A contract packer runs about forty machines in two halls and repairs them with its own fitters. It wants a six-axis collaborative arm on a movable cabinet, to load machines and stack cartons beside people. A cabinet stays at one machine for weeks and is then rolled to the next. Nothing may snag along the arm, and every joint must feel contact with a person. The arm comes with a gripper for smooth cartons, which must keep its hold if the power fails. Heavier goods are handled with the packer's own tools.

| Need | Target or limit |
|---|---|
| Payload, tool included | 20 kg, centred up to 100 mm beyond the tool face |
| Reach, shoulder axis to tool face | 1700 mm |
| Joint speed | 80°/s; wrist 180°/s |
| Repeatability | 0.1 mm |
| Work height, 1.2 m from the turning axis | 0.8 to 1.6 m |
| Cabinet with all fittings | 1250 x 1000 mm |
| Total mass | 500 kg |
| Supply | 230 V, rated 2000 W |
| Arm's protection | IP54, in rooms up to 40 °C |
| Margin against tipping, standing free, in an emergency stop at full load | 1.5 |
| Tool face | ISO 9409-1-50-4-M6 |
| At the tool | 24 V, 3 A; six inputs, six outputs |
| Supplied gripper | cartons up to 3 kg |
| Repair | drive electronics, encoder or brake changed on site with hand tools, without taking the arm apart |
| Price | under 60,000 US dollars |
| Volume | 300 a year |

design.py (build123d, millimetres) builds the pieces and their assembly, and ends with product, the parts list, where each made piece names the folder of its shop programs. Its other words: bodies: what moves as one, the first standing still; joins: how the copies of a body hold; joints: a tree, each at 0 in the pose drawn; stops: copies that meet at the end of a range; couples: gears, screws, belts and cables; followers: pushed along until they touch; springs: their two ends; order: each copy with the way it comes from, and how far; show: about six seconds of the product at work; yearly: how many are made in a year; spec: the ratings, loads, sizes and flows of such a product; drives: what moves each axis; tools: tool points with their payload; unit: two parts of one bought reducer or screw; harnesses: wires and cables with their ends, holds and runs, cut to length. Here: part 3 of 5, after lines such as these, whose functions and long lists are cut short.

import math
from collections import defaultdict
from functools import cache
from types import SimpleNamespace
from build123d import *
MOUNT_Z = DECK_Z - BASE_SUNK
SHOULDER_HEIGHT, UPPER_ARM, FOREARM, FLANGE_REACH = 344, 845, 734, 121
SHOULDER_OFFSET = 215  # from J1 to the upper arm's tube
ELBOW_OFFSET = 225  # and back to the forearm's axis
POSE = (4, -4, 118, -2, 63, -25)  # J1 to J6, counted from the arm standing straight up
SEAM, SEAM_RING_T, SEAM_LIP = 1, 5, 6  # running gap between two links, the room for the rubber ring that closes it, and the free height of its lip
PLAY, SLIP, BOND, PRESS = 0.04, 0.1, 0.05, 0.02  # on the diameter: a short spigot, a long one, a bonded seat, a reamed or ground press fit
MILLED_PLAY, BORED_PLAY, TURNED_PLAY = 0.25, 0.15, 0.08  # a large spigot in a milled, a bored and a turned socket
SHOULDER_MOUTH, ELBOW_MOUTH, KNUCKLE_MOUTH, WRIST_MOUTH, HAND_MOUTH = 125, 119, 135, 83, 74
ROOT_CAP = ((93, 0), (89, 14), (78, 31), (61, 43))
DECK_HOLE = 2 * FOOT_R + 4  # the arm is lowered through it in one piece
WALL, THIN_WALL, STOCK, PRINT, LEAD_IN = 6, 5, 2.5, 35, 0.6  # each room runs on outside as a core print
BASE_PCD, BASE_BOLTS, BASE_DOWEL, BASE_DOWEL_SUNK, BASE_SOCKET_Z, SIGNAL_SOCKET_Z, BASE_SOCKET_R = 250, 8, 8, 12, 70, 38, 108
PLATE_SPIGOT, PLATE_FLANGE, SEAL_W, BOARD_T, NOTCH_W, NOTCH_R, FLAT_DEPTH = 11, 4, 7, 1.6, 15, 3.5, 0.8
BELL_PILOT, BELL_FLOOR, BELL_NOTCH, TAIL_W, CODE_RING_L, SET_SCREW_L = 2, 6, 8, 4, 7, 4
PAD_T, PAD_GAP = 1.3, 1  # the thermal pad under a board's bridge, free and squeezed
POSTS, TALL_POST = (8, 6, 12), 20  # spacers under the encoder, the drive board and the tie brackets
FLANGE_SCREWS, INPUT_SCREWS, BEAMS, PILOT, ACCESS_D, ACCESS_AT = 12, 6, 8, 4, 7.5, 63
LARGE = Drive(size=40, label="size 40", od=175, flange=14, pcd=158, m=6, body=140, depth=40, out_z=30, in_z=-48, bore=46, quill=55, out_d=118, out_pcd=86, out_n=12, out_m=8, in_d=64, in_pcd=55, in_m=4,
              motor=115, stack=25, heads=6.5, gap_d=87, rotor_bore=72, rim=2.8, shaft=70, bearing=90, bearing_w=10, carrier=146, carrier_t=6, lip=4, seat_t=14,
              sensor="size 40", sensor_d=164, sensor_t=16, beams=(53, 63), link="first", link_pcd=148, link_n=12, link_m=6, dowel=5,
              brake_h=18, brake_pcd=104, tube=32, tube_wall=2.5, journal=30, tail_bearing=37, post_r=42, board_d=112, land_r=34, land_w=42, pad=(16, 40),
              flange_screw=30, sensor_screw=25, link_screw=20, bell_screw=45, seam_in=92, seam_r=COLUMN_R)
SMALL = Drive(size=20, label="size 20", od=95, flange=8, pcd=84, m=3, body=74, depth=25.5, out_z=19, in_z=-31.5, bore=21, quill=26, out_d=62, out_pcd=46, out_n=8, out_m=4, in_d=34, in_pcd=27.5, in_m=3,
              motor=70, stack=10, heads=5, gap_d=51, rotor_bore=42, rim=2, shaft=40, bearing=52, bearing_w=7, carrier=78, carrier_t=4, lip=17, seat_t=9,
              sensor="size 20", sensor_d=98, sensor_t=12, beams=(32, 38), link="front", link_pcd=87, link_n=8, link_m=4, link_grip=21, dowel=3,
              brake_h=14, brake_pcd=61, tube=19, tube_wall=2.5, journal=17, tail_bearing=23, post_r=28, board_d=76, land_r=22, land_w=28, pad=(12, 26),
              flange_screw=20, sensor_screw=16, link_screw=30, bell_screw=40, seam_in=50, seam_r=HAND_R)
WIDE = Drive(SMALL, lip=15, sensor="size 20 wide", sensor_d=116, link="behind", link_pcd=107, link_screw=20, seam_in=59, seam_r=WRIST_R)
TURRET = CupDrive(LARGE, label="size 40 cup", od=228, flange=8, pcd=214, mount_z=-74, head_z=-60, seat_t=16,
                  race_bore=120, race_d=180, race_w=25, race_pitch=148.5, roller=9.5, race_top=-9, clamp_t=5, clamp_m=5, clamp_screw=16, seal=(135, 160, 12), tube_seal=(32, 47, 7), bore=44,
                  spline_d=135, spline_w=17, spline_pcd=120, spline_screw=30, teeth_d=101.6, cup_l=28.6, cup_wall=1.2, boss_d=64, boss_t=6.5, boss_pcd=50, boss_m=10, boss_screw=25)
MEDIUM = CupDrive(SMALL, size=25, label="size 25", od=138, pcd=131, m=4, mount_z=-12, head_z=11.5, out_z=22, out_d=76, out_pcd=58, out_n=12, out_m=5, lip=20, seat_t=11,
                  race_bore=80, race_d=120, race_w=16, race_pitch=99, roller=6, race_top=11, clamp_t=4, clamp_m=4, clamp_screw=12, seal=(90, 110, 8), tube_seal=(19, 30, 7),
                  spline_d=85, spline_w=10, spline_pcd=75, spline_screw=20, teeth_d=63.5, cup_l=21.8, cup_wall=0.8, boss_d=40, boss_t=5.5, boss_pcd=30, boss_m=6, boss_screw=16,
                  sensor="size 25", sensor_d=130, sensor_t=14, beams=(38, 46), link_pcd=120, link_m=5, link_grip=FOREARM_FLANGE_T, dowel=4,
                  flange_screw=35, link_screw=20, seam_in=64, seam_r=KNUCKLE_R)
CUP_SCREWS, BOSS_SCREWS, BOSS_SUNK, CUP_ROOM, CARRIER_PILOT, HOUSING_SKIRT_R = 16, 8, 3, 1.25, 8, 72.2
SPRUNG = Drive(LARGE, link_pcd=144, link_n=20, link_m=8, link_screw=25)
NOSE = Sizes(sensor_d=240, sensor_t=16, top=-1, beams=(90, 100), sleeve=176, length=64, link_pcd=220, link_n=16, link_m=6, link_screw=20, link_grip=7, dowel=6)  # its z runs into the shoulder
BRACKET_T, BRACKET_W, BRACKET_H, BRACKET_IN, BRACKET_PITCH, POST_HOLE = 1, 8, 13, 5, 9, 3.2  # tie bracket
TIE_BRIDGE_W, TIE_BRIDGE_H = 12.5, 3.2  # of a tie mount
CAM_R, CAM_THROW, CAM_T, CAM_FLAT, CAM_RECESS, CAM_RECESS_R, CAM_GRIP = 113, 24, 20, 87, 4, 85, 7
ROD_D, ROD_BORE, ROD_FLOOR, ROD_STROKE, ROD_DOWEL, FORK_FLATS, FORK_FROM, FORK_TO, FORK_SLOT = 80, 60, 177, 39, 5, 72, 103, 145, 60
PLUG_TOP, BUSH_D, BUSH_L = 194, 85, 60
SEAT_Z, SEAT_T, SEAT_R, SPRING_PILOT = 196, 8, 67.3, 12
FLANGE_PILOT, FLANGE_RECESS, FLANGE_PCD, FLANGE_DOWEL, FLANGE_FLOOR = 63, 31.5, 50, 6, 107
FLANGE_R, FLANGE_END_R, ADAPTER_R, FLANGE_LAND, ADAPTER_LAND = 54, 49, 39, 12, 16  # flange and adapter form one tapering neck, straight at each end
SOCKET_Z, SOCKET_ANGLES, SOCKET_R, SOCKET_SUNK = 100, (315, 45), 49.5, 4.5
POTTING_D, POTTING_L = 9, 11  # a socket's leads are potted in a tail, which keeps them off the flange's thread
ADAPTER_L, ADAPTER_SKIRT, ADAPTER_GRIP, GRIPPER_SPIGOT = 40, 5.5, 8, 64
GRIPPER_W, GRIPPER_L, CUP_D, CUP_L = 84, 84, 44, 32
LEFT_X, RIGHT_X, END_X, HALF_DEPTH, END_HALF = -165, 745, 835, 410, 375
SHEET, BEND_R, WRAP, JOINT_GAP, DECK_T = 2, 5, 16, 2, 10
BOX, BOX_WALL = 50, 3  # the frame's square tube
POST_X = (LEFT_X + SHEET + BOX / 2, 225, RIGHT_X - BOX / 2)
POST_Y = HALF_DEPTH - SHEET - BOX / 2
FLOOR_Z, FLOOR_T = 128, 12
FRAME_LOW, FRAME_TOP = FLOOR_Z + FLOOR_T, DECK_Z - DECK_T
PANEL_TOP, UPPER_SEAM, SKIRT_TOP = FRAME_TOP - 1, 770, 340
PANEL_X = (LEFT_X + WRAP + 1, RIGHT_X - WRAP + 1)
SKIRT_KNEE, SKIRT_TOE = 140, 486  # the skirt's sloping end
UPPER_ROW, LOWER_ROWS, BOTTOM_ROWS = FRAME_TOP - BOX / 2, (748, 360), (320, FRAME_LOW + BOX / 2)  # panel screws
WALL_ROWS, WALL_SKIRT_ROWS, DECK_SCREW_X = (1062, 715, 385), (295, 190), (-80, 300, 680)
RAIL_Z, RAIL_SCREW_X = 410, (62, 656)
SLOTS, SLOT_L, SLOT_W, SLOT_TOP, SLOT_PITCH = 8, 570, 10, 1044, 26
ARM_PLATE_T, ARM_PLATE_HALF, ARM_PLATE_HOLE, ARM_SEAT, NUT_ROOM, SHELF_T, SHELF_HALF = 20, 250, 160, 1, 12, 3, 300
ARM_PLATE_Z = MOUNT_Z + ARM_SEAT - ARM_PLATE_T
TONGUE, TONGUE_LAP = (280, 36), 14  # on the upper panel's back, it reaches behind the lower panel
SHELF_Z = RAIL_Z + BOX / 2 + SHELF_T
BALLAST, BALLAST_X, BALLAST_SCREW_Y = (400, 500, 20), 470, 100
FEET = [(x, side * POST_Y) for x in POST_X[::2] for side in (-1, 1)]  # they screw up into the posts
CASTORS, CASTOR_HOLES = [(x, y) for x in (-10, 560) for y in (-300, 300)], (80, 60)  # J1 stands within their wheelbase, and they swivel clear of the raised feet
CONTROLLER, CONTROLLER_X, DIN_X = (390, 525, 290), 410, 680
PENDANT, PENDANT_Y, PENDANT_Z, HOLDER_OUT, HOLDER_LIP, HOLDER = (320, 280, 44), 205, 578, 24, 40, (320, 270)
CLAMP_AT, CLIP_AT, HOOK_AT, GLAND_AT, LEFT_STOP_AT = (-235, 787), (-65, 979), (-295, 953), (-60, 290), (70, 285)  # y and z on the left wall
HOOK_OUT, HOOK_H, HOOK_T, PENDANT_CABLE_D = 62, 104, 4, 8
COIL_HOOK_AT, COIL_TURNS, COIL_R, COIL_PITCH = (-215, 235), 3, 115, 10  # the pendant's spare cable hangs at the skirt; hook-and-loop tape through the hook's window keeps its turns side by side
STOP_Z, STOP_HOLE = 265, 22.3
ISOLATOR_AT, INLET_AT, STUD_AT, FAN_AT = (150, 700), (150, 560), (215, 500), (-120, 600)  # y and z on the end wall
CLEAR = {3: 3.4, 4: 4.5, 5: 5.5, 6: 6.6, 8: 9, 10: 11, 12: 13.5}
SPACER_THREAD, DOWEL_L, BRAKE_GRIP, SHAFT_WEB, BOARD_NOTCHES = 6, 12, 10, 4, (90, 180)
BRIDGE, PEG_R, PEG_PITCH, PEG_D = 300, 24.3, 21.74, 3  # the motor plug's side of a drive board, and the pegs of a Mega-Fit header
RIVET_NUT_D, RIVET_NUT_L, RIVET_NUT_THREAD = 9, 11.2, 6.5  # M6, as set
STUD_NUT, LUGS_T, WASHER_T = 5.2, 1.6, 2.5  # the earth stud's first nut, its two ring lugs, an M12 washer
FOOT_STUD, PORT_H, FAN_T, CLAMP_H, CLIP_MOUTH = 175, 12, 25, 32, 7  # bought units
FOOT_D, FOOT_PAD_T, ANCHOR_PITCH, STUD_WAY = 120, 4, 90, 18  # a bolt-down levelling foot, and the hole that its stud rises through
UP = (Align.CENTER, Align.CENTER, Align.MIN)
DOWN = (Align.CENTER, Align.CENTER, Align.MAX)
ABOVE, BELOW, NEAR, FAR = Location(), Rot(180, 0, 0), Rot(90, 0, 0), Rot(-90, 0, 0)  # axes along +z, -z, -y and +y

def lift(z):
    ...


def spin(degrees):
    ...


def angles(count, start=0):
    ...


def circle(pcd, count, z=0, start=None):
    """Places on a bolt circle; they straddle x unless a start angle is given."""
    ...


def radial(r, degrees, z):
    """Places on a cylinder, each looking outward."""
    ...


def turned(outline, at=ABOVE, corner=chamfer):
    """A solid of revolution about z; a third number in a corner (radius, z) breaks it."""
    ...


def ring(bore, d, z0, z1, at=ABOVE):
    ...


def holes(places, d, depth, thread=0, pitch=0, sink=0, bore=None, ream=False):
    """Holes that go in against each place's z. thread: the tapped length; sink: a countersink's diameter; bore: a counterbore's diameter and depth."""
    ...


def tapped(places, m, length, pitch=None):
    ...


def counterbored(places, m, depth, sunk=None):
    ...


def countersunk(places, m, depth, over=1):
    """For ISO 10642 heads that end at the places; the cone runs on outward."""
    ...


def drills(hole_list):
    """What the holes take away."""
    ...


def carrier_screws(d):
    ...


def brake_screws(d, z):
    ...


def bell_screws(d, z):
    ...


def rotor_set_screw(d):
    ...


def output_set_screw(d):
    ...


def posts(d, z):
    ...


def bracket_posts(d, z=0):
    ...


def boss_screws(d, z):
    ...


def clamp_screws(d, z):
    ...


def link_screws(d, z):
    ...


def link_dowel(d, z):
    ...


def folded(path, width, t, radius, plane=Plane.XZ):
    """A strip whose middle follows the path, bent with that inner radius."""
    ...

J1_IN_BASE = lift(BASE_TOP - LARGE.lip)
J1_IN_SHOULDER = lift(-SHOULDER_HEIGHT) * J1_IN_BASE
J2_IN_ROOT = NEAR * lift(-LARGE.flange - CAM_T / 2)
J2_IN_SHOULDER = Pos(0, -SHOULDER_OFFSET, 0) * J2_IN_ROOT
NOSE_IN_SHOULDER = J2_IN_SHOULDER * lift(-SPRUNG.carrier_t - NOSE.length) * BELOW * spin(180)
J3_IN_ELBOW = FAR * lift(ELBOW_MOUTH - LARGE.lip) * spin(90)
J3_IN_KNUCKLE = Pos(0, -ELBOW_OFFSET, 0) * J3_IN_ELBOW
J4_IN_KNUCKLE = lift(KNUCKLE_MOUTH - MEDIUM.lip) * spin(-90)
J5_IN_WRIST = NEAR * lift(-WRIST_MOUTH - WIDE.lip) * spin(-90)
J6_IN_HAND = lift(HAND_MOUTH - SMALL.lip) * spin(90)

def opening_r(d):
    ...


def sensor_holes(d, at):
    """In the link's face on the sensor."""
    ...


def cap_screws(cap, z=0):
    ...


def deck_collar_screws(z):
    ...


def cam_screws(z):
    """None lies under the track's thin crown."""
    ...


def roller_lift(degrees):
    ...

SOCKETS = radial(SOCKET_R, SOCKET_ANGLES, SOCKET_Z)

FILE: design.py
def tool_flange_blank():
    mouth, shoulder, face = HAND_MOUTH + SEAM, HAND_MOUTH - SMALL.lip + SMALL.top, FLANGE_REACH
    return turned([(SMALL.sensor_d / 2, mouth, LEAD_IN), (FLANGE_R, mouth, 0.5), (FLANGE_R, mouth + FLANGE_LAND), (FLANGE_END_R, face - 6), ((FLANGE_PILOT - PLAY) / 2, face - 6), ((FLANGE_PILOT - PLAY) / 2, face, 0.5),
                   (FLANGE_RECESS / 2, face, 0.5), (FLANGE_RECESS / 2, face - 6), (0, face - 6), (0, FLANGE_FLOOR), (opening_r(SMALL), FLANGE_FLOOR), (opening_r(SMALL), shoulder), (SMALL.sensor_d / 2, shoulder)])


def tool_flange_holes():
    thick = FLANGE_REACH - 6 - (HAND_MOUTH - SMALL.lip + SMALL.top)
    return (counterbored([J6_IN_HAND * p for p in link_screws(SMALL, SMALL.top + thick)], SMALL.link_m, thick + 1, thick - SMALL.link_grip) + sensor_holes(SMALL, J6_IN_HAND)[-1:]
            + tapped(circle(FLANGE_PCD, 4, FLANGE_REACH), 6, 9.5) + holes(circle(FLANGE_PCD, 1, FLANGE_REACH, 0), FLANGE_DOWEL + 0.01, 7, ream=True)
            + holes([p * lift(SOCKET_SUNK) for p in SOCKETS], 19, SOCKET_SUNK) + tapped(SOCKETS, 12, 13, 1))


@cache
def make_tool_flange():
    with BuildPart() as flange:
        add(tool_flange_blank())
        add(drills(tool_flange_holes()[:-2]), mode=Mode.SUBTRACT)
        add(drills(tool_flange_holes()[-2:]), mode=Mode.SUBTRACT)
    return flange.part


@cache
def make_panel_socket(thread, length, d, high, bore):
    """A round connector that screws into a wall."""
    with BuildPart() as socket:
        add(turned([(0, -length), (thread / 2, -length, 0.5), (thread / 2, 0), (d / 2, 0), (d / 2, high, 0.6), (bore / 2, high), (bore / 2, 1), (0, 1)]))
    return socket.part


@cache
def make_tool_socket():
    with BuildPart() as socket:
        add(make_panel_socket(12, 8, 16, 5, 12))
        add(ring(0, POTTING_D, -POTTING_L, 0))
    return socket.part


@cache
def make_base_socket():
    with BuildPart() as socket:
        add(make_panel_socket(20, 12, 27, PORT_H, 23))
        Cylinder(8, PORT_H, align=UP)
    return socket.part


@cache
def make_angled_plug(nose, d, reach):
    """Its nose goes into a socket; the cable leaves toward +x."""
    with BuildPart() as plug:
        add(turned([(0, 1), (nose / 2, 1), (nose / 2, 5), (d / 2, 5), (d / 2, reach + d / 2, 2), (0, reach + d / 2)]))
        with Locations(lift(reach) * Rot(0, 90, 0)):
            Cylinder(d / 2 - 2.5, d / 2 + 4, align=UP)
    return plug.part


@cache
def make_socket_cap():
    with BuildPart() as cap:
        add(turned([(0, 1), (6, 1), (6, 5), (7.5, 5), (7.5, 11, 1), (0, 11)]))
    return cap.part

ADAPTER_SCREWS = radial(ADAPTER_R, angles(4), ADAPTER_L - ADAPTER_LAND / 2)


def adapter_blank():
    """A cup on the flange's pilot that takes the gripper's spigot."""
    socket = (GRIPPER_SPIGOT + TURNED_PLAY) / 2
    return turned([(FLANGE_PILOT / 2, -ADAPTER_SKIRT, 0.5), (FLANGE_END_R, -ADAPTER_SKIRT, 0.3), (FLANGE_END_R, 1 - ADAPTER_SKIRT), (ADAPTER_R, ADAPTER_L - ADAPTER_LAND), (ADAPTER_R, ADAPTER_L, 0.5),
                   (socket, ADAPTER_L, LEAD_IN), (socket, ADAPTER_GRIP), (FLANGE_RECESS / 2, ADAPTER_GRIP), (FLANGE_RECESS / 2, 0), (FLANGE_PILOT / 2, 0)])


def adapter_holes():
    return (holes([p * BELOW for p in circle(FLANGE_PCD, 4)], CLEAR[6], ADAPTER_GRIP + 1) + countersunk([p * lift(-0.5) for p in ADAPTER_SCREWS], 5, ADAPTER_R - GRIPPER_SPIGOT / 2 + 1)
            + holes([p * BELOW for p in circle(FLANGE_PCD, 1, 0, 0)], FLANGE_DOWEL - PRESS, ADAPTER_GRIP + 1, ream=True))


@cache
def make_gripper_adapter():
    with BuildPart() as adapter:
        add(adapter_blank())
        add(drills(adapter_holes()), mode=Mode.SUBTRACT)
    return adapter.part


GRIPPER_SOCKET = radial(GRIPPER_W / 2, [270], ADAPTER_L + 14)[0]


def gripper_holes():
    return holes([p * lift(GRIPPER_SPIGOT / 2 - ADAPTER_R) for p in ADAPTER_SCREWS], 5, 11) + holes([lift(ADAPTER_L + GRIPPER_L)], 10, 11)


@cache
def make_gripper():
    """Electric vacuum gripper with its own pump; its one cup pulls 75 N, and so lifts under 4 kg of the flange's 20."""
    with BuildPart() as gripper:
        with BuildSketch(Plane.XY.offset(ADAPTER_L)):
            RectangleRounded(GRIPPER_W, GRIPPER_W, 24)
        extrude(amount=GRIPPER_L)
        fillet(gripper.edges().group_by(Axis.Z)[0] + gripper.edges().group_by(Axis.Z)[-1], 6)
        with BuildSketch(Plane.XY.offset(ADAPTER_L + 24)):  # joint of its cover
            Rectangle(2 * GRIPPER_W, 2 * GRIPPER_W)
            RectangleRounded(GRIPPER_W - 2, GRIPPER_W - 2, 23, mode=Mode.SUBTRACT)
        extrude(amount=1, mode=Mode.SUBTRACT)
        add(turned([(0, ADAPTER_L - 16), (GRIPPER_SPIGOT / 2, ADAPTER_L - 16, 1), (GRIPPER_SPIGOT / 2, ADAPTER_L), (0, ADAPTER_L)]))
        add(drills(gripper_holes() + holes([GRIPPER_SOCKET], 8, 4)), mode=Mode.SUBTRACT)
    return gripper.part


@cache
def make_suction_cup():
    r = CUP_D / 2
    with BuildPart() as cup:
        add(turned([(2.5, -8), (5, -8), (5, 0), (9, 0), (9, 10), (r - 3, 16), (12, 22), (r, CUP_L - 1), (r, CUP_L), (r - 2, CUP_L), (9, 22), (r - 7, 16), (2.5, 11)]))
    return cup.part


# ================================================================ cabinet frame
RAIL_FROM, CROSS_HALF = POST_X[0] + BOX / 2, POST_Y - BOX / 2
SHELF_SCREW_Y, DIN_SCREW_Y, EARTH_AT = SHELF_HALF - 15, (-10, 190), (DIN_X, 240)


def rivet_holes(places):
    return holes(places, RIVET_NUT_D, BOX_WALL + 2, sink=RIVET_NUT_D + 1)


def side_holes(places):
    """In both side walls, so that one tube serves front and back."""
    return rivet_holes([Pos(x, 0, 0) * side * lift(BOX / 2) for x in places for side in (NEAR, FAR)])


def top_holes(places):
    return rivet_holes([Pos(x, 0, BOX / 2) for x in places])


def frame_tubes():
    """From, to and holes of each tube, which lies along its own x."""
    return {"long rail": (RAIL_FROM, RIGHT_X, side_holes(POST_X[1:]) + top_holes(DECK_SCREW_X) + holes([Pos(POST_X[2], 0, 0) * side * lift(BOX / 2) for side in (ABOVE, BELOW)], STUD_WAY, BOX_WALL + 2)),
            "corner post": (FRAME_LOW, FRAME_TOP, side_holes((UPPER_ROW, *LOWER_ROWS, *BOTTOM_ROWS)) + top_holes(WALL_ROWS + WALL_SKIRT_ROWS)),
            "post": (FRAME_LOW + BOX, FRAME_TOP - BOX, side_holes((*LOWER_ROWS, BOTTOM_ROWS[0]))),
            "cross rail": (-CROSS_HALF, CROSS_HALF, top_holes((-SHELF_SCREW_Y, SHELF_SCREW_Y))),
            "left brace": (RAIL_FROM, POST_X[1] - BOX / 2, side_holes(RAIL_SCREW_X[:1])),
            "right brace": (POST_X[1] + BOX / 2, POST_X[2] - BOX / 2, side_holes(RAIL_SCREW_X[1:]))}


@cache
def make_frame_tube(which):
    start, end, hole_list = frame_tubes()[which]
    with BuildPart() as tube:
        with BuildSketch(Plane.YZ.offset(start)):
            RectangleRounded(BOX, BOX, 2 * BOX_WALL)
            RectangleRounded(BOX - 2 * BOX_WALL, BOX - 2 * BOX_WALL, BOX_WALL, mode=Mode.SUBTRACT)
        extrude(amount=end - start)
        add(drills(hole_list), mode=Mode.SUBTRACT)
    return tube.part


# ================================================================ flat plates and panels
def box_outline(x0, x1, y0, y1):
    return [(x0, y0), (x1, y0), (x1, y1), (x0, y1)]


def grid(x, y, dx, dy):
    return [(x + i * dx / 2, y + j * dy / 2) for i in (-1, 1) for j in (-1, 1)]


CASTOR_SCREWS = [spot for x, y in CASTORS for spot in grid(x, y, *CASTOR_HOLES)]
BALLAST_SCREWS = [(BALLAST_X, y) for y in (-BALLAST_SCREW_Y, BALLAST_SCREW_Y)]
SHELF_SCREWS = [(x, y) for x in POST_X[1:] for y in (-SHELF_SCREW_Y, SHELF_SCREW_Y)]
CONTROLLER_SCREWS = grid(CONTROLLER_X, 0, 280, CONTROLLER[1] + 26)
DIN_SCREWS = [(DIN_X, y) for y in DIN_SCREW_Y]
ARM_PLATE_CLAMPS = grid(40, 0, 240, 400)  # holes that hold it on the mill
DECK_SCREWS = [(x, y) for x in DECK_SCREW_X for y in (-POST_Y, POST_Y)]
COLLAR_SCREWS = [spin(a) * p for a in (0, 180) for p in deck_collar_screws(0)]
PANEL_SCREWS = {"upper panel": [(x, UPPER_ROW) for x in POST_X],
                "lower panel": [(x, z) for x in POST_X for z in LOWER_ROWS] + [(x, RAIL_Z) for x in RAIL_SCREW_X],
                "side skirt": [(POST_X[0], z) for z in BOTTOM_ROWS] + [(POST_X[1], BOTTOM_ROWS[1])],
                "bottom panel": [(POST_X[1], BOTTOM_ROWS[0])] + [(POST_X[2], z) for z in BOTTOM_ROWS]}


def flat_plates():
    """Thickness, outline, cut holes (x, y, diameter) and drilled holes of each plate."""
    (left, right), gap = PANEL_X, JOINT_GAP / 2
    cut = lambda spots, m: [(x, y, CLEAR[m] + 0.4) for x, y in spots]
    on = lambda spots, z: [Pos(x, y, z) for x, y in spots]
    floor = [(LEFT_X + SHEET, HALF_DEPTH - SHEET), (RIGHT_X, HALF_DEPTH - SHEET), (END_X - SHEET - 0.5, END_HALF - SHEET - 0.5)]
    panels = {"upper panel": box_outline(left, right, UPPER_SEAM + gap, PANEL_TOP),
              "lower panel": box_outline(left, right, SKIRT_TOP + gap, UPPER_SEAM - gap),
              "side skirt": [(left, FLOOR_Z), (SKIRT_TOE, FLOOR_Z), (SKIRT_KNEE, SKIRT_TOP - gap), (left, SKIRT_TOP - gap)],
              "bottom panel": [(SKIRT_TOE + 4, FLOOR_Z), (right, FLOOR_Z), (right, SKIRT_TOP - gap), (SKIRT_KNEE + 4, SKIRT_TOP - gap)]}
    return {**{name: (SHEET, outline, cut(PANEL_SCREWS[name], 6), []) for name, outline in panels.items()},
            "panel tongue": (SHEET, box_outline(-TONGUE[0] / 2, TONGUE[0] / 2, -TONGUE_LAP, TONGUE[1] - TONGUE_LAP), [], []),
            "deck": (DECK_T, [(LEFT_X, -HALF_DEPTH), (RIGHT_X, -HALF_DEPTH), (END_X, -END_HALF), (END_X, END_HALF), (RIGHT_X, HALF_DEPTH), (LEFT_X, HALF_DEPTH)], [(0, 0, DECK_HOLE)],
                     countersunk(on(DECK_SCREWS, DECK_T - 0.2), 6, DECK_T + 1) + tapped([lift(DECK_T) * p for p in COLLAR_SCREWS], 4, DECK_T + 2)),
            "floor plate": (FLOOR_T, [(x, -y) for x, y in floor] + floor[::-1], [],  # it closes the end bay too
                            tapped(on(CASTOR_SCREWS, FLOOR_T), 8, FLOOR_T + 3) + tapped(on(FEET, FLOOR_T), 16, FLOOR_T + 4) + tapped(on(BALLAST_SCREWS, FLOOR_T), 12, FLOOR_T + 4)),
            "arm plate": (ARM_PLATE_T, box_outline(LEFT_X + NUT_ROOM + 10, POST_X[1] + 15, -ARM_PLATE_HALF, ARM_PLATE_HALF), [(0, 0, ARM_PLATE_HOLE)],
                          tapped(circle(BASE_PCD, BASE_BOLTS, ARM_PLATE_T), 12, ARM_PLATE_T + 4) + holes(circle(BASE_PCD, 2, ARM_PLATE_T - ARM_SEAT), BASE_DOWEL - PRESS, BASE_DOWEL_SUNK, ream=True)
                          + tapped([p * BELOW for p in cap_screws(ROOT_CAP)], 3, 8) + holes(on(ARM_PLATE_CLAMPS, ARM_PLATE_T), CLEAR[6], ARM_PLATE_T + 1)),
            "ballast": (BALLAST[2], box_outline(BALLAST_X - BALLAST[0] / 2, BALLAST_X + BALLAST[0] / 2, -BALLAST[1] / 2, BALLAST[1] / 2), [],
                        holes(on(BALLAST_SCREWS, BALLAST[2]), CLEAR[12], BALLAST[2] + 1)),
            "shelf": (SHELF_T, box_outline(POST_X[1] - BOX / 2, RIGHT_X, -SHELF_HALF, SHELF_HALF), cut(SHELF_SCREWS + [EARTH_AT], 6), rivet_holes(on(CONTROLLER_SCREWS + DIN_SCREWS, SHELF_T)))}


def plate_blank(which):
    t, outline, cuts, _ = flat_plates()[which]
    with BuildSketch() as blank:
        Polygon(*outline, align=None)
        fillet(blank.vertices(), 1 if t == SHEET else BEND_R + SHEET)
        for x, y, d in cuts:
            with Locations((x, y)):
                Circle(d / 2, mode=Mode.SUBTRACT)
    return blank.sketch


@cache
def make_plate(which):
    t, _, _, hole_list = flat_plates()[which]
    with BuildPart() as plate:
        extrude(plate_blank(which), amount=t, dir=(0, 0, 1))
        if which == "arm plate":  # the base's seat is faced after welding
            add(ring(0, DECK_HOLE, t - ARM_SEAT, t), mode=Mode.SUBTRACT)
        if hole_list:
            add(drills(hole_list), mode=Mode.SUBTRACT)
    return plate.part


# ================================================================ bent walls and brackets
HOLDER_Z = PENDANT_Z - PENDANT[1] / 2
HOLDER_SCREWS = grid(PENDANT_Y, HOLDER_Z + HOLDER[1] / 2, HOLDER[0] / 2, HOLDER[1] - 50)
HOOK_SCREWS = [(HOOK_AT[0] - 26, HOOK_AT[1] + dz) for dz in (-35, 35)]
COIL_HOOK_SCREWS = [(y - HOOK_AT[0] + COIL_HOOK_AT[0], z - HOOK_AT[1] + COIL_HOOK_AT[1]) for y, z in HOOK_SCREWS]
CLAMP_SCREWS = [(CLAMP_AT[0] + dy, CLAMP_AT[1] + dz) for dy, dz in ((-25, 12), (25, -12))]
FAN_SCREWS = grid(*FAN_AT, 105, 105)
FACET_X = (RIGHT_X + SHEET, END_X - SHEET / 2)
FACET_ANGLE = math.degrees(math.atan2(HALF_DEPTH - END_HALF, FACET_X[1] - FACET_X[0]))
FACET_STOP = Pos(sum(FACET_X) / 2, (SHEET - HALF_DEPTH - END_HALF) / 2, STOP_Z) * spin(FACET_ANGLE) * NEAR * lift(SHEET / 2)


def on_left(y, z):
    """A place on the left wall: its z looks outward, its y up."""
    return Pos(LEFT_X, y, z) * spin(-90) * NEAR


def on_end(y, z):
    return Pos(END_X, y, z) * spin(90) * NEAR


def bent_walls():
    """Middle line in plan, bottom, top and openings (place, length, width) of each wall."""
    x, y = LEFT_X + SHEET / 2, HALF_DEPTH - SHEET / 2
    wrap = [(LEFT_X + WRAP, -y), (x, -y), (x, y), (LEFT_X + WRAP, y)]
    half = [(PANEL_X[1] + 1, y), (FACET_X[0], y), (FACET_X[1], END_HALF - SHEET / 2)]
    round_ones = lambda wall, spots, d: [(wall(*spot), d, d) for spot in spots]
    screws = lambda rows: [(side * POST_Y, z) for side in (-1, 1) for z in rows]
    return {"left wall": (wrap, SKIRT_TOP + JOINT_GAP / 2, PANEL_TOP, [(on_left(0, SLOT_TOP - k * SLOT_PITCH), SLOT_L, SLOT_W) for k in range(SLOTS)]
                          + round_ones(on_left, screws(WALL_ROWS) + HOLDER_SCREWS + HOOK_SCREWS, 7) + round_ones(on_left, CLAMP_SCREWS + [CLIP_AT], CLEAR[4])),
            "left skirt": (wrap, FLOOR_Z, SKIRT_TOP - JOINT_GAP / 2, round_ones(on_left, screws(WALL_SKIRT_ROWS) + COIL_HOOK_SCREWS, 7) + round_ones(on_left, [LEFT_STOP_AT], STOP_HOLE) + round_ones(on_left, [GLAND_AT], 20.3)),
            "end wall": ([(px, -py) for px, py in half] + half[::-1], FLOOR_Z, PANEL_TOP, [(FACET_STOP, STOP_HOLE, STOP_HOLE)]
                         + round_ones(on_end, [ISOLATOR_AT], STOP_HOLE) + round_ones(on_end, [INLET_AT], 20.3) + round_ones(on_end, [STUD_AT], CLEAR[6]) + round_ones(on_end, FAN_SCREWS, CLEAR[4])
                         + [(on_end(FAN_AT[0], FAN_AT[1] + 12 * k), 110 - 4 * k * k, 6) for k in range(-3, 4)])}


@cache
def make_wall(which):
    path, bottom, top, openings = bent_walls()[which]
    with BuildPart() as wall:
        add(folded(path, top - bottom, SHEET, BEND_R, Plane.XY.offset((top + bottom) / 2)))
        for place, length, width in openings:
            with BuildSketch(Plane(place)):
                SlotOverall(length, width) if length > width else Circle(width / 2)
            extrude(amount=2 * SHEET, both=True, mode=Mode.SUBTRACT)
    return wall.part


def holder_path():
    out = HOLDER_OUT + PENDANT[2] + 1 + SHEET / 2
    return [(SHEET / 2, HOLDER[1]), (SHEET / 2, -SHEET / 2), (out, -SHEET / 2), (out, HOLDER_LIP)]


@cache
def make_pendant_holder():
    """A trough on the wall; x runs outward."""
    with BuildPart() as holder:
        add(folded(holder_path(), HOLDER[0], SHEET, SHEET))
        with BuildSketch(Plane.YZ):
            with Locations(*[(y - PENDANT_Y, z - HOLDER_Z) for y, z in HOLDER_SCREWS]):
                Circle(3.5)
        extrude(amount=SHEET, mode=Mode.SUBTRACT)
    return holder.part


HOOK_FOOT = 40
HOOK_BLADE = [(2 * HOOK_T, -HOOK_H / 2), (18, -HOOK_H / 2), (HOOK_OUT, 10), (HOOK_OUT, HOOK_H / 2), (HOOK_OUT - 12, HOOK_H / 2), (HOOK_OUT - 12, 24), (18, 24), (18, HOOK_H / 2), (2 * HOOK_T, HOOK_H / 2)]
HOOK_WINDOW = [(21, -24), (46, 11), (21, 11)]


@cache
def make_cable_hook():
    """Takes the pendant's spare cable; x runs outward."""
    with BuildPart() as hook:
        add(folded([(HOOK_T / 2, HOOK_FOOT), (HOOK_T / 2, 0), (3 * HOOK_T, 0)], HOOK_H, HOOK_T, HOOK_T, Plane.XY))
        with BuildSketch(Plane.XZ):
            Polygon(*HOOK_BLADE, align=None)
            Polygon(*HOOK_WINDOW, align=None, mode=Mode.SUBTRACT)
        extrude(amount=HOOK_T / 2, both=True)
        with BuildSketch(Plane.YZ):
            with Locations(*[(HOOK_AT[0] - y, z - HOOK_AT[1]) for y, z in HOOK_SCREWS]):
                Circle(3.5)
        extrude(amount=HOOK_T, mode=Mode.SUBTRACT)
    return hook.part


# ================================================================ bought units of the cabinet
@cache
def make_castor_fork():
    """The top plate bears on z = 0"""
    with BuildPart() as fork:
        with BuildSketch():
            RectangleRounded(105, 85, 8)
            with GridLocations(*CASTOR_HOLES, 2, 2):
                Circle(CLEAR[8] / 2, mode=Mode.SUBTRACT)
        extrude(amount=-4)
        Cylinder(36, 22, align=DOWN)
        with BuildSketch(Plane.XZ.offset(19), Plane.XZ.offset(-23)):
            Polygon((-26, -20), (22, -90), (48, -90), (48, -60), (26, -20), align=None)
        extrude(amount=4)
        with Locations(CASTOR_AXLE):
            Cylinder(6, 52)
    return fork.part


CASTOR_AXLE = Pos(35, 0, 50 - FLOOR_Z) * NEAR


@cache
def make_castor_wheel():
    with BuildPart() as wheel:
        add(turned([(6.05, -18.9), (14, -18.9), (18, -9), (36, -9), (40, -17), (50, -17, 4), (50, 17, 4), (40, 17), (36, 9), (18, 9), (14, 18.9), (6.05, 18.9)], corner=fillet))
    return wheel.part


@cache
def make_levelling_foot():
    """Its rubber pad holds J1's hardest stop; two M12 floor anchors may be set through it where the cabinet stays. The stud turns in the base"""
    with BuildPart() as foot:
        add(turned([(0, FOOT_PAD_T), (FOOT_D / 2, FOOT_PAD_T), (FOOT_D / 2, FOOT_PAD_T + 6, 1), (30, FOOT_PAD_T + 6), (14, 20), (8, 20), (8, FOOT_STUD, 1.5), (0, FOOT_STUD)]))
        with BuildSketch(Plane.XY.offset(20)):
            RegularPolygon(10, 6, major_radius=False)
        extrude(amount=12)
        with GridLocations(0, ANCHOR_PITCH, 1, 2):
            Hole(CLEAR[12] / 2)
    return foot.part


@cache
def make_foot_pad():
    with BuildPart() as pad:
        Cylinder(FOOT_D / 2 - 1, FOOT_PAD_T, align=UP)
        with GridLocations(0, ANCHOR_PITCH, 1, 2):
            Hole(CLEAR[12] / 2)
    return pad.part


CONTROLLER_PORTS = {"arm": (-1, 120, 220), "arm signals": (-1, -60, 220), "pendant": (-1, -120, 80), "left stop": (-1, 40, 80), "mains": (1, 150, 170), "corner stop": (1, -230, 80)}  # end, y, z


@cache
def make_controller():
    with BuildPart() as case:
        Box(*CONTROLLER, align=UP)
        fillet(case.edges().filter_by(Axis.X).group_by(Axis.Z)[-1], 20)
        with BuildSketch():
            Rectangle(320, CONTROLLER[1] + 50)
            with Locations(*[(x - CONTROLLER_X, y) for x, y in CONTROLLER_SCREWS]):
                Circle(3.5, mode=Mode.SUBTRACT)
        extrude(amount=3)
        with Locations(*[Pos(end * CONTROLLER[0] / 2, y, z) * Rot(0, 90 * end, 0) for end, y, z in CONTROLLER_PORTS.values()]):
            Cylinder(16, PORT_H, align=UP)
        with Locations(*[(0, side * CONTROLLER[1] / 2, z) for side in (-1, 1) for z in range(80, 230, 20)]):
            Box(240, 6, 8, mode=Mode.SUBTRACT)
    return case.part


@cache
def make_din_rail():
    """EN 60715 top-hat rail, 35 x 7.5."""
    half = [(13.5, 0), (13.5, 6.5), (17.5, 6.5), (17.5, 7.5), (12.5, 7.5), (12.5, 1)]
    with BuildPart() as rail:
        with BuildSketch(Plane.XZ.offset(15 - DIN_SCREW_Y[0])):
            Polygon(*half, *[(-x, z) for x, z in half[::-1]], align=None)
        extrude(amount=DIN_SCREW_Y[0] - DIN_SCREW_Y[1] - 30)
        with Locations(*[(0, y, 0) for y in DIN_SCREW_Y]):
            Hole(CLEAR[6] / 2)
    return rail.part


@cache
def make_din_module(width, high):
    """A breaker or power supply, whose foot clips round the rail."""
    with BuildPart() as module:
        with Locations((0, 0, 3)):
            Box(86, width, high - 3, align=UP)
            Box(45, width, high + 15, align=UP)
            Box(33.8, width, 4.5, align=UP, mode=Mode.SUBTRACT)
        with Locations((0, 0, 6.5)):
            Box(35, width, 1, align=UP, mode=Mode.SUBTRACT)
    return module.part


@cache
def make_stop_button():
    with BuildPart() as button:
        add(turned([(0, -16), (11, -16), (11, 0), (15, 0), (15, 10), (11, 10), (11, 18), (20, 20), (20, 31, 5), (0, 33)], corner=fillet))
    return button.part


@cache
def make_isolator_handle():
    with BuildPart() as handle:
        Cylinder(11, 16, align=DOWN)
        Cylinder(26, 12, align=UP)
        Box(12, 50, 32, align=UP)
        fillet(handle.edges().group_by(Axis.Z)[-1], 3)
    return handle.part


@cache
def make_contact_block(width, deep):
    """Its clip and the button's panel nut are drawn as one thread"""
    with BuildPart() as block:
        Box(width, 40, deep, align=DOWN)
        fillet(block.edges().filter_by(Axis.Z), 4)
        Hole(11, 16)
    return block.part


@cache
def make_cable_gland():
    with BuildPart() as gland:
        add(turned([(4.2, -10), (10, -10), (10, 0), (11, 0), (11, 20), (7, 25), (4.2, 25)]))
        with BuildSketch():
            RegularPolygon(12, 6, major_radius=False)
            Circle(4.2, mode=Mode.SUBTRACT)
        extrude(amount=5)
    return gland.part


@cache
def make_fan():
    with BuildPart() as fan:
        with BuildSketch():
            RectangleRounded(120, 120, 6)
            Circle(57, mode=Mode.SUBTRACT)
            Circle(22)
            with GridLocations(105, 105, 2, 2):
                Circle(CLEAR[4] / 2, mode=Mode.SUBTRACT)
        extrude(amount=-FAN_T)
        with PolarLocations(39, 4, 45):
            Box(40, 4, 3, align=DOWN)
        with Locations((0, 0, -14)):
            with PolarLocations(36, 7):
                Box(36, 22, 1.5, rotation=(40, 0, 0))
    return fan.part


@cache
def make_cable_clamp():
    """The cable is pressed into its slot, and pulled out by hand."""
    with BuildPart() as clamp:
        Box(76, 40, CLAMP_H, align=UP)
        fillet(clamp.edges().filter_by(Axis.Z), 4)
        with Locations(lift(CLAMP_H / 2) * Rot(0, 90, 0)):
            Hole(4.1)
        with Locations(lift(CLAMP_H / 2)):
            Box(76, CLIP_MOUTH, CLAMP_H, align=UP, mode=Mode.SUBTRACT)
        with Locations(*[(CLAMP_AT[0] - y, z - CLAMP_AT[1], 0) for y, z in CLAMP_SCREWS]):
            Hole(CLEAR[4] / 2)
    return clamp.part


@cache
def make_cable_clip():
    with BuildPart() as clip:
        with Locations((0, 3, 0)):
            Box(12, 18, 2, align=UP)
        Hole(CLEAR[4] / 2)
        with Locations(Pos(0, 13, 6) * Rot(0, 90, 0)):
            Cylinder(5.8, 12)
            Hole(4.1)
        with Locations((0, 13, 6)):
            Box(12, CLIP_MOUTH, 8, align=UP, mode=Mode.SUBTRACT)
    return clip.part


LOCK_WASHER_D, LOCK_WASHER_BORE, LOCK_WASHER_T = 11, 6.4, 0.7  # DIN 6797 A


@cache
def make_earth_lock_washer():
    with BuildPart() as washer:
        Cylinder(LOCK_WASHER_D / 2, LOCK_WASHER_T, align=UP)
        Hole(LOCK_WASHER_BORE / 2)
        with PolarLocations(LOCK_WASHER_D / 2, 8):
            Box(2.4, 1.8, LOCK_WASHER_T, align=UP, mode=Mode.SUBTRACT)
    return washer.part


SCREEN = (220, 170, 1)


@cache
def make_pendant():
    """The screen looks along z; the grips on its back lean on the holder."""
    with BuildPart() as case:
        with BuildSketch():
            RectangleRounded(*PENDANT[:2], 26)
        extrude(amount=PENDANT[2])
        fillet(case.edges().filter_by(Plane.XY), 8)
        with BuildSketch():
            with GridLocations(PENDANT[0] - 70, 0, 2, 1):
                SlotOverall(PENDANT[1] - 24, 44, rotation=90)
        extrude(amount=SHEET - HOLDER_OUT)
        with Locations((0, 0, PENDANT[2])):
            Box(SCREEN[0] + 3, SCREEN[1] + 3, SCREEN[2], align=DOWN, mode=Mode.SUBTRACT)
    return case.part


@cache
def make_pendant_screen():
    with BuildPart() as glass:
        Box(*SCREEN, align=DOWN)
    return glass.part


@cache
def make_pendant_stop_button():
    with BuildPart() as button:
        add(turned([(0, 0), (12, 0), (12, 10), (20, 12), (20, 23, 5), (0, 25)], corner=fillet))
    return button.part


@cache
def make_tie_mount(side):
    with BuildPart() as mount:
        Box(side, side, 0.9, align=UP)
        Box(TIE_BRIDGE_W, TIE_BRIDGE_W, TIE_BRIDGE_H, align=UP)
        with Locations((0, 0, TIE_BRIDGE_H / 2)):
            Box(TIE_BRIDGE_W, 3.4, 1.3, mode=Mode.SUBTRACT)
    return mount.part


BASE = lift(MOUNT_Z)
SHOULDER = BASE * spin(POSE[0]) * lift(SHOULDER_HEIGHT)
ROOT = SHOULDER * Pos(0, -SHOULDER_OFFSET, 0) * Rot(0, POSE[1], 0)
ELBOW = ROOT * lift(UPPER_ARM)
KNUCKLE = ELBOW * Pos(0, ELBOW_OFFSET, 0) * Rot(0, POSE[2], 0)
FORE = KNUCKLE * spin(POSE[3])
WRIST = FORE * lift(FOREARM)
HAND = WRIST * Rot(0, POSE[4], 0)
FLANGE = HAND * spin(POSE[5])
TOOL = FLANGE * lift(FLANGE_REACH)
ROD_LIFT = round(roller_lift(POSE[1]), 2)
ROD, ROD_LOWEST, ROD_HIGHEST = ROOT * lift(ROD_LIFT), PLUG_TOP - SEAT_Z - ROD_LIFT, ROD_STROKE - ROD_LIFT

LINKS = ("frame", "shoulder", "upper arm", "elbow", "forearm", "hand", "flange")
AXES = (BASE, ROOT * FAR, ELBOW * FAR, KNUCKLE, WRIST * FAR, HAND)
DRIVES = (TURRET, SPRUNG, LARGE, MEDIUM, WIDE, SMALL)
FIXED = (BASE * J1_IN_BASE, SHOULDER * J2_IN_SHOULDER, ELBOW * J3_IN_ELBOW, KNUCKLE * J4_IN_KNUCKLE, WRIST * J5_IN_WRIST, HAND * J6_IN_HAND)
OUTPUT = (SHOULDER * J1_IN_SHOULDER, ROOT * J2_IN_ROOT, KNUCKLE * J3_IN_KNUCKLE, FORE * J4_IN_KNUCKLE, HAND * J5_IN_WRIST, FLANGE * J6_IN_HAND)
NOSE_AT = SHOULDER * NOSE_IN_SHOULDER
MOTORS = [at * lift(d.in_z - d.rear.in_z) for at, d in zip(FIXED, DRIVES)]
BOARDS = [at * lift(d.board_z) * BELOW for at, d in zip(FIXED, DRIVES)]  # their plugs look away from the motor
TOOL_POST = 45  # the tool board stands behind the J6 board
TOOL_BOARD = BOARDS[5] * lift(BOARD_T + TOOL_POST)


def spot(place, x=0, y=0, z=0):
    return [round(v, 3) for v in (place * Pos(x, y, z)).position]


def way(place, x=0, y=0, z=1):
    return [round(v, 6) for v in ((place * Pos(x, y, z)).position - place.position).normalized()]


# ================================================================ every copy: its place, its body and its step in the order of assembly
PLACES, BODIES, JOINS, ORDER = defaultdict(list), defaultdict(list), [], []


def copy_of(piece, body, place):
    PLACES[piece].append(place)
    BODIES[body].append(f"{piece}-{len(PLACES[piece])}")
    return BODIES[body][-1]


def step(steps, copies, side, travel, **more):
    """The copies come in from along the z of side."""
    steps.append({"put": copies, "from": way(side), "travel": travel, **more})


def put(steps, piece, body, place, side=None, travel=80, **joined):
    """One copy; a word such as press="Base-1" joins it to that copy, or to several."""
    copy = copy_of(piece, body, place)
    step(steps, [copy], side or place, travel)
    for how, others in joined.items():
        JOINS.extend([copy, other, how] for other in ([others] if isinstance(others, str) else others))
    return copy


def put_all(steps, piece, body, places, travel=60, **more):
    """Screws, nuts and pins, each along its own axis."""
    sides = defaultdict(list)
    for place in places:
        sides[tuple(round(v, 3) for v in way(place))].append((copy_of(piece, body, place), place))
    for batch in sides.values():
        step(steps, [copy for copy, _ in batch], batch[0][1], travel, **more)
    return [copy for batch in sides.values() for copy, _ in batch]


def put_group(steps, name, inner, side, travel):
    steps.append({"group": name, "steps": inner})
    step(steps, [f"@{name}"], side, travel)


WALL_SCREWS = [on_left(y, z) for y in (-POST_Y, POST_Y) for z in WALL_ROWS + WALL_SKIRT_ROWS]
EARTH_STUD = on_end(*STUD_AT) * lift(-SHEET) * BELOW


def set_rivet_nuts():
    """One goes into each hole of the coated frame that takes a screw."""
    screws = ([p * lift(-SHEET) for p in WALL_SCREWS] + [Pos(x, y, FRAME_TOP) for x, y in DECK_SCREWS] + [Pos(x, y, SHELF_Z - SHELF_T) for x, y in SHELF_SCREWS]
              + [Pos(x, side * (HALF_DEPTH - SHEET), z) for side in (-1, 1) for spots in PANEL_SCREWS.values() for x, z in spots])
    wanted = [spot(place) for place in screws]
    for which, (_, _, hole_list) in frame_tubes().items():
        for k, tube in enumerate(PLACES[which.capitalize()]):
            nuts = put_all(ORDER, "Rivet nut", "frame", [tube * h.place for h in hole_list if spot(tube * h.place) in wanted], 20)
            JOINS.extend([nut, f"{which.capitalize()}-{k + 1}", "crimp"] for nut in nuts)


def build_frame():
    upright, across = Rot(0, -90, 0), spin(90)
    weld = lambda piece, place, side, to: put(ORDER, piece, "frame", place, side, 200, weld=to)
    floor = put(ORDER, "Floor plate", "frame", lift(FLOOR_Z))
    uprights, rails = defaultdict(list), defaultdict(list)
    for y, side in ((-POST_Y, NEAR), (POST_Y, FAR)):
        corner = weld("Corner post", Pos(POST_X[0], y, 0) * upright, ABOVE, floor)
        low = weld("Long rail", Pos(0, y, BOTTOM_ROWS[1]), side, [floor, corner])
        three = [corner] + [weld("Post", Pos(x, y, 0) * upright, ABOVE, low) for x in POST_X[1:]]
        weld("Left brace", Pos(0, y, RAIL_Z), side, three[:2])
        weld("Right brace", Pos(0, y, RAIL_Z), side, three[1:])
        rails[BOTTOM_ROWS[1]].append(low)
        rails[UPPER_ROW].append(weld("Long rail", Pos(0, y, UPPER_ROW), side, three))
        for x, copy in zip(POST_X, three):
            uprights[x].append(copy)
    left, right, under_arm = Rot(0, -90, 0), Rot(0, 90, 0), ARM_PLATE_Z - BOX / 2
    cross = lambda x, z, to: weld("Cross rail", Pos(x, 0, z) * across, left if x < 0 else right, to)
    cross(POST_X[0], BOTTOM_ROWS[1], uprights[POST_X[0]])
    cross(POST_X[2], BOTTOM_ROWS[1], rails[BOTTOM_ROWS[1]])
    plate = weld("Arm plate", lift(ARM_PLATE_Z), ABOVE, [cross(x + inset, under_arm, uprights[x]) for x, inset in zip(POST_X, (NUT_ROOM, 0))])
    for x in POST_X[1:]:
        cross(x, RAIL_Z, uprights[x])
        cross(x, UPPER_ROW, rails[UPPER_ROW])
    weld("End wall", ABOVE, right, uprights[POST_X[2]])
    set_rivet_nuts()
    for pin, place in zip(("Dowel 8x20", "Diamond pin"), circle(BASE_PCD, 2, MOUNT_Z - BASE_DOWEL_SUNK)):
        put(ORDER, pin, "frame", place * spin(90), press=plate)
    for x, y in CASTORS:
        at = Pos(x, y, FLOOR_Z) * spin(0 if x < POST_X[1] else 180)
        step(ORDER, [copy_of("Castor fork", "frame", at), copy_of("Castor wheel", "frame", at * CASTOR_AXLE)], BELOW, 60)
    put_all(ORDER, "Cap screw M8x16", "frame", [Pos(x, y, FLOOR_Z - 4) * BELOW for x, y in CASTOR_SCREWS])
    for k, (x, y) in enumerate(FEET):  # the floor plate rests on each foot's lock nut, which a spanner reaches from outside
        foot = []
        step(foot, [copy_of(piece, "frame", Pos(x, y, 0)) for piece in ("Levelling foot", "Foot pad")], ABOVE, 80)
        put(foot, "Nut M16", "frame", Pos(x, y, FLOOR_Z) * BELOW, ABOVE)
        put_group(ORDER, f"foot {k + 1}", foot, BELOW, 80)
    for k in range(2):
        ORDER.append({"put": [copy_of("Ballast", "frame", lift(FRAME_LOW + k * BALLAST[2]))], "path": [[0, 0, 80], [0, -700, 0]]})
    for piece, over in (("Washer M12", 0), ("Cap screw M12x55", WASHER_T)):
        put_all(ORDER, piece, "frame", [Pos(x, y, FRAME_LOW + 2 * BALLAST[2] + over) for x, y in BALLAST_SCREWS])


def fit_button(steps, place, button, block):
    put(steps, button, "frame", place, travel=40)
    put(steps, block, "frame", place * lift(-SHEET), place * BELOW, 20)


def fit_bolts(steps, screw, nut, places, over, under=SHEET):
    put_all(steps, screw, "frame", [p * lift(over) for p in places])
    put_all(steps, nut, "frame", [p * lift(-under) * BELOW for p in places], 25)


BREAKER, SUPPLY = Pos(DIN_X, 150, SHELF_Z), Pos(DIN_X, 40, SHELF_Z)

WALL_MOUNTS = {name: on_end(y, z) * lift(-SHEET) * BELOW for name, y, z in (("stop", -270, 410), ("fan", -5, 515))}


def build_electrics():
    shelf = lambda spots, over: [Pos(x, y, SHELF_Z + over) for x, y in spots]
    fit_button(ORDER, FACET_STOP, "Stop button", "Stop contacts")
    fit_button(ORDER, on_end(*ISOLATOR_AT), "Isolator handle", "Isolator")
    put(ORDER, "Mains inlet", "frame", on_end(*INLET_AT))
    put(ORDER, "Lock nut M20", "frame", on_end(*INLET_AT) * lift(-SHEET) * BELOW)
    put(ORDER, "Fan", "frame", on_end(*FAN_AT) * lift(-SHEET), on_left(0, 0))
    fit_bolts(ORDER, "Button screw M4x35", "Lock nut M4", [on_end(*at) for at in FAN_SCREWS], 0, SHEET + FAN_T)
    for place in WALL_MOUNTS.values():
        put(ORDER, "Wall tie mount", "frame", place, travel=30, glue="End wall-1")
    put(ORDER, "Earth stud", "frame", on_end(*STUD_AT), travel=30)
    for piece, z in (("Earth lock washer", 0), ("Nut M6", LOCK_WASHER_T), ("Lock nut M6", LOCK_WASHER_T + STUD_NUT + LUGS_T)):
        put(ORDER, piece, "frame", EARTH_STUD * lift(z), travel=30)
    sheet = put(ORDER, "Shelf", "frame", lift(SHELF_Z - SHELF_T), on_left(0, 0), 950)
    put_all(ORDER, "Button screw M6x16", "frame", shelf(SHELF_SCREWS, 0))
    JOINS.extend([nut, sheet, "crimp"] for nut in put_all(ORDER, "Rivet nut", "frame", shelf(CONTROLLER_SCREWS + DIN_SCREWS, 0), 20))
    rail = put(ORDER, "DIN rail", "frame", Pos(DIN_X, 0, SHELF_Z))
    put_all(ORDER, "Button screw M6x16", "frame", shelf(DIN_SCREWS, 1))
    put(ORDER, "Breaker", "frame", BREAKER, FAR, 100, clamp=rail)
    put(ORDER, "Power supply", "frame", SUPPLY, NEAR, 100, clamp=rail)
    put(ORDER, "Earth lock washer", "frame", shelf([EARTH_AT], 0)[0])
    put(ORDER, "Earth screw", "frame", shelf([EARTH_AT], LOCK_WASHER_T)[0])
    put(ORDER, "Lock nut M6", "frame", shelf([EARTH_AT], -SHELF_T)[0] * BELOW, travel=60)
    ORDER.append({"put": [copy_of("Controller", "frame", Pos(CONTROLLER_X, 0, SHELF_Z))], "path": [[0, 0, 20], [-800, 0, 0]]})
    put_all(ORDER, "Button screw M6x16", "frame", shelf(CONTROLLER_SCREWS, 3))


def fit_bracket(steps, d, body, at, post, spacers):
    put_all(steps, f"Spacer M3x{post}", body, [at * p for p in spacers])
    bracket = put(steps, "Large tie bracket" if d.rear is LARGE else "Small tie bracket", body, at * lift(post))
    put_all(steps, "Cap screw M3x6", body, [at * p for p in bracket_posts(d, post + BRACKET_T)])
    return bracket


def build_motor(steps, parts, n, carrier):
    """Bearings, stator, rotor and rear plate. The seal goes in last: through its seat a tube backs the front bearing's inner ring while the shaft is pressed in."""
    d, at, body, rotor, size = DRIVES[n].rear, MOTORS[n], LINKS[n], f"J{n + 1} rotor", f"size {DRIVES[n].rear.size}"
    on_shaft, rear = [], at * BELOW
    shaft = put(on_shaft, f"Rotor shaft {size}", rotor, at)
    parts.rotor = put(on_shaft, f"Magnet rotor {size}", rotor, at * lift(d.stack_end), rear, glue=shaft)
    plate = copy_of(f"Rear plate {size}", body, at)
    for top, housing in ((d.front, carrier), (d.plate_top, plate)):
        rings = [copy_of(f"Bearing {which} ring {size}", owner, at * lift(top - d.bearing_w)) for which, owner in (("outer", body), ("inner", rotor))]
        step(steps, rings, rear, 80)
        JOINS.append([rings[1], shaft, "press"])
        if housing == carrier:
            JOINS.append([rings[0], carrier, "glue"])
            parts.stator = put(steps, f"Stator {size}", body, at, rear, glue=carrier)
            put_group(steps, rotor, on_shaft, rear, 120)
    put(steps, f"Wave washer {size}", body, at * lift(d.washer_z), rear)
    step(steps, [plate], rear, 80)
    put_all(steps, "Countersunk screw M3x8", body, [at * p for p in carrier_screws(d)])
    put(steps, f"Shaft seal {size}", body, at * lift(d.front + 2), press=carrier)  # its lip is greased, and goes over the shaft's chamfer


def build_tail(steps, parts, n, tube):
    """Brake, encoders and end bell; all come off again with a key."""
    d, at, body, link, rotor, size = DRIVES[n].rear, MOTORS[n], LINKS[n], LINKS[n + 1], f"J{n + 1} rotor", f"size {DRIVES[n].rear.size}"
    in_bell, rear, out = [], at * BELOW, OUTPUT[n] * lift(DRIVES[n].in_z - d.in_z)
    parts.brake = copy_of(f"Brake {size}", body, at)
    step(steps, [parts.brake, copy_of(f"Brake disc {size}", rotor, at)], rear, 80)
    put_all(steps, "Cap screw M3x16", body, [at * p * BELOW for p in brake_screws(d, d.brake_top - BRAKE_GRIP)])
    put(steps, f"Rotor code ring {size}", rotor, at, rear)
    put(steps, "Set screw", rotor, at * rotor_set_screw(d), travel=40)
    put_all(steps, f"Spacer M3x{POSTS[0]}", body, [at * p * BELOW for p in posts(d, d.brake_end)])
    parts.reader = put(steps, f"Encoder reader {size}", body, at, rear)
    put_all(steps, "Cap screw M3x6", body, [at * p * BELOW for p in posts(d, d.reader_end)])
    put(steps, f"Output code ring {size}", link, out, rear)
    put(steps, "Set screw", link, out * output_set_screw(d), travel=60)
    bell = put(in_bell, f"End bell {size}", body, at)
    rings = [copy_of(f"Tail bearing {which} ring {size}", owner, at * lift(d.bell_floor - TAIL_W)) for which, owner in (("outer", body), ("inner", link))]
    step(in_bell, rings, at, 60)
    JOINS.extend([[rings[0], bell, "glue"], [rings[1], tube, "press"]])
    put_group(steps, f"J{n + 1} end bell", in_bell, rear, 80)
    put_all(steps, f"Cap screw M3x{d.bell_screw}", body, [at * p for p in bell_screws(d, d.bell_end + 3.5)])
    put_all(steps, f"Spacer M3x{POSTS[1]}", body, [at * p * BELOW for p in posts(d, d.bell_end)])
    put(steps, "Thermal pad" if d is LARGE else "Small thermal pad", body, BOARDS[n] * spin(BRIDGE) * Pos(d.land_r + d.pad[0] / 2, 0, -PAD_GAP), glue=bell)


def fit_input_screws(steps, n):
    d = DRIVES[n]
    put_all(steps, f"Cap screw M{d.in_m}x8", f"J{n + 1} rotor", [FIXED[n] * p * BELOW for p in circle(d.in_pcd, INPUT_SCREWS, d.in_z - SHAFT_WEB)], 120)


def build_housed_gear(steps, parts, n):
    """A reducer with its own bearing, and the cable tube."""
    d, at, out, link, on_tube = DRIVES[n], FIXED[n], OUTPUT[n], LINKS[n + 1], []
    case, parts.output, parts.wave = copy_of(f"Reducer housing {d.label}", LINKS[n], at), copy_of(f"Reducer output {d.label}", link, out), copy_of(f"Wave generator {d.label}", f"J{n + 1} rotor", at)
    parts.flexspline = parts.output
    step(steps, [case, parts.output, parts.wave], at, 80)
    fit_input_screws(steps, n)
    collar = put(on_tube, f"Tube collar {d.label}", link, out, glue=parts.output)
    tube = put(on_tube, f"Cable tube {d.label}", link, out, at * BELOW, 30, glue=collar)
    put_group(steps, f"J{n + 1} cable tube", on_tube, at, 220)
    return tube


def build_cup_gear(steps, parts, n):
    """Wave generator and circular spline, then the hub with its bearing and flexspline, the housing over them, and the cable tube."""
    d, at, out, body, link, on_hub, in_housing = DRIVES[n], FIXED[n], OUTPUT[n], LINKS[n], LINKS[n + 1], [], []
    parts.wave = put(steps, f"Wave generator {d.label}", f"J{n + 1} rotor", at)
    fit_input_screws(steps, n)
    put(steps, f"Tube seal size {d.size}", f"J{n + 1} rotor", at * lift(d.spline_top - d.tube_seal[2]), press=parts.wave)
    put(steps, f"Circular spline size {d.size}", body, at)
    put_all(steps, f"Cap screw M{d.m}x{d.spline_screw}", body, [at * p for p in circle(d.spline_pcd, CUP_SCREWS, d.spline_top)])
    parts.output = put(on_hub, f"Output hub size {d.size}", link, out)
    step(on_hub, [copy_of(f"Crossed roller {which} ring size {d.size}", owner, at) for which, owner in (("outer", body), ("inner", link))], at * BELOW, 60)
    put(on_hub, f"Clamp ring size {d.size}", link, out, at * BELOW)
    put_all(on_hub, f"Cap screw M{d.clamp_m}x{d.clamp_screw}", link, [out * p for p in clamp_screws(d, d.race_low - d.clamp_t)])
    parts.flexspline = put(on_hub, f"Flexspline size {d.size}", link, out, at * BELOW)
    put_all(on_hub, f"Cap screw M{d.boss_m}x{d.boss_screw}", link, [out * p for p in boss_screws(d, d.cup_end - d.boss_t)], 90)
    put_group(steps, f"J{n + 1} output", on_hub, at, 100)
    housing = put(in_housing, f"Bearing housing size {d.size}", body, at)
    put(in_housing, f"Output seal size {d.size}", body, at * lift(d.lip) * BELOW, at, press=housing)
    put_group(steps, f"J{n + 1} bearing housing", in_housing, at, 120)
    return put(steps, f"Cable tube {d.label}", link, out, travel=260, glue=parts.output)


def build_cartridge(n):
    """Builds the drive of joint n on the bench, and screws it to the link that holds it."""
    d, at, out, board = DRIVES[n], FIXED[n], OUTPUT[n], BOARDS[n]
    body, link, steps, on_board, parts = LINKS[n], LINKS[n + 1], [], [], SimpleNamespace()
    build_motor(steps, parts, n, put(steps, f"Motor carrier {d.label}", body, at))
    build_tail(steps, parts, n, (build_cup_gear if d.cup else build_housed_gear)(steps, parts, n))
    parts.board = put(on_board, "Large drive board" if d.rear is LARGE else "Small drive board", body, board)
    put(on_board, f"Spacer M3x{POSTS[2]}", body, board * bracket_posts(d, BOARD_T)[1])
    put(on_board, "Nut M3", body, board * bracket_posts(d)[1] * BELOW)
    put_group(steps, f"J{n + 1} board", on_board, board, 80)
    parts.bracket = fit_bracket(steps, d, body, board * lift(BOARD_T), POSTS[2], bracket_posts(d)[:1])
    put_all(steps, "Cap screw M3x6" if n < 5 else f"Spacer M3x{TOOL_POST}", body, [board * p for p in posts(d, BOARD_T)[1:]])
    put_group(ORDER, f"J{n + 1} drive", steps, at, 260)
    if n == 1:
        put(ORDER, "Cam", body, at * lift(d.flange))
        put_all(ORDER, "Cap screw M6x40", body, [at * p for p in cam_screws(d.flange + CAM_GRIP)])
    else:
        put_all(ORDER, f"Cap screw M{d.m}x{d.flange_screw}", body, [at * p for p in (circle(d.pcd, CUP_SCREWS, d.head_z) if d.cup else circle(d.pcd, FLANGE_SCREWS, d.flange))])
    return parts


def fit_nose_sensor(shoulder):
    steps, body, front = [], LINKS[1], NOSE_AT * BELOW
    put(ORDER, f"Dowel {NOSE.dowel}x{DOWEL_L}", body, NOSE_AT * link_dowel(NOSE, -DOWEL_L / 2), front, press=shoulder)
    sensor = put(steps, "Shoulder torque sensor", body, NOSE_AT)
    gauge = put(steps, "Shoulder gauge bridge", body, NOSE_AT, glue=sensor)
    put_group(ORDER, "J2 sensor", steps, front, 80)
    put_all(ORDER, f"Cap screw M{NOSE.link_m}x{NOSE.link_screw}", body, [NOSE_AT * p * BELOW for p in link_screws(NOSE, -NOSE.link_grip)], 90)
    return gauge
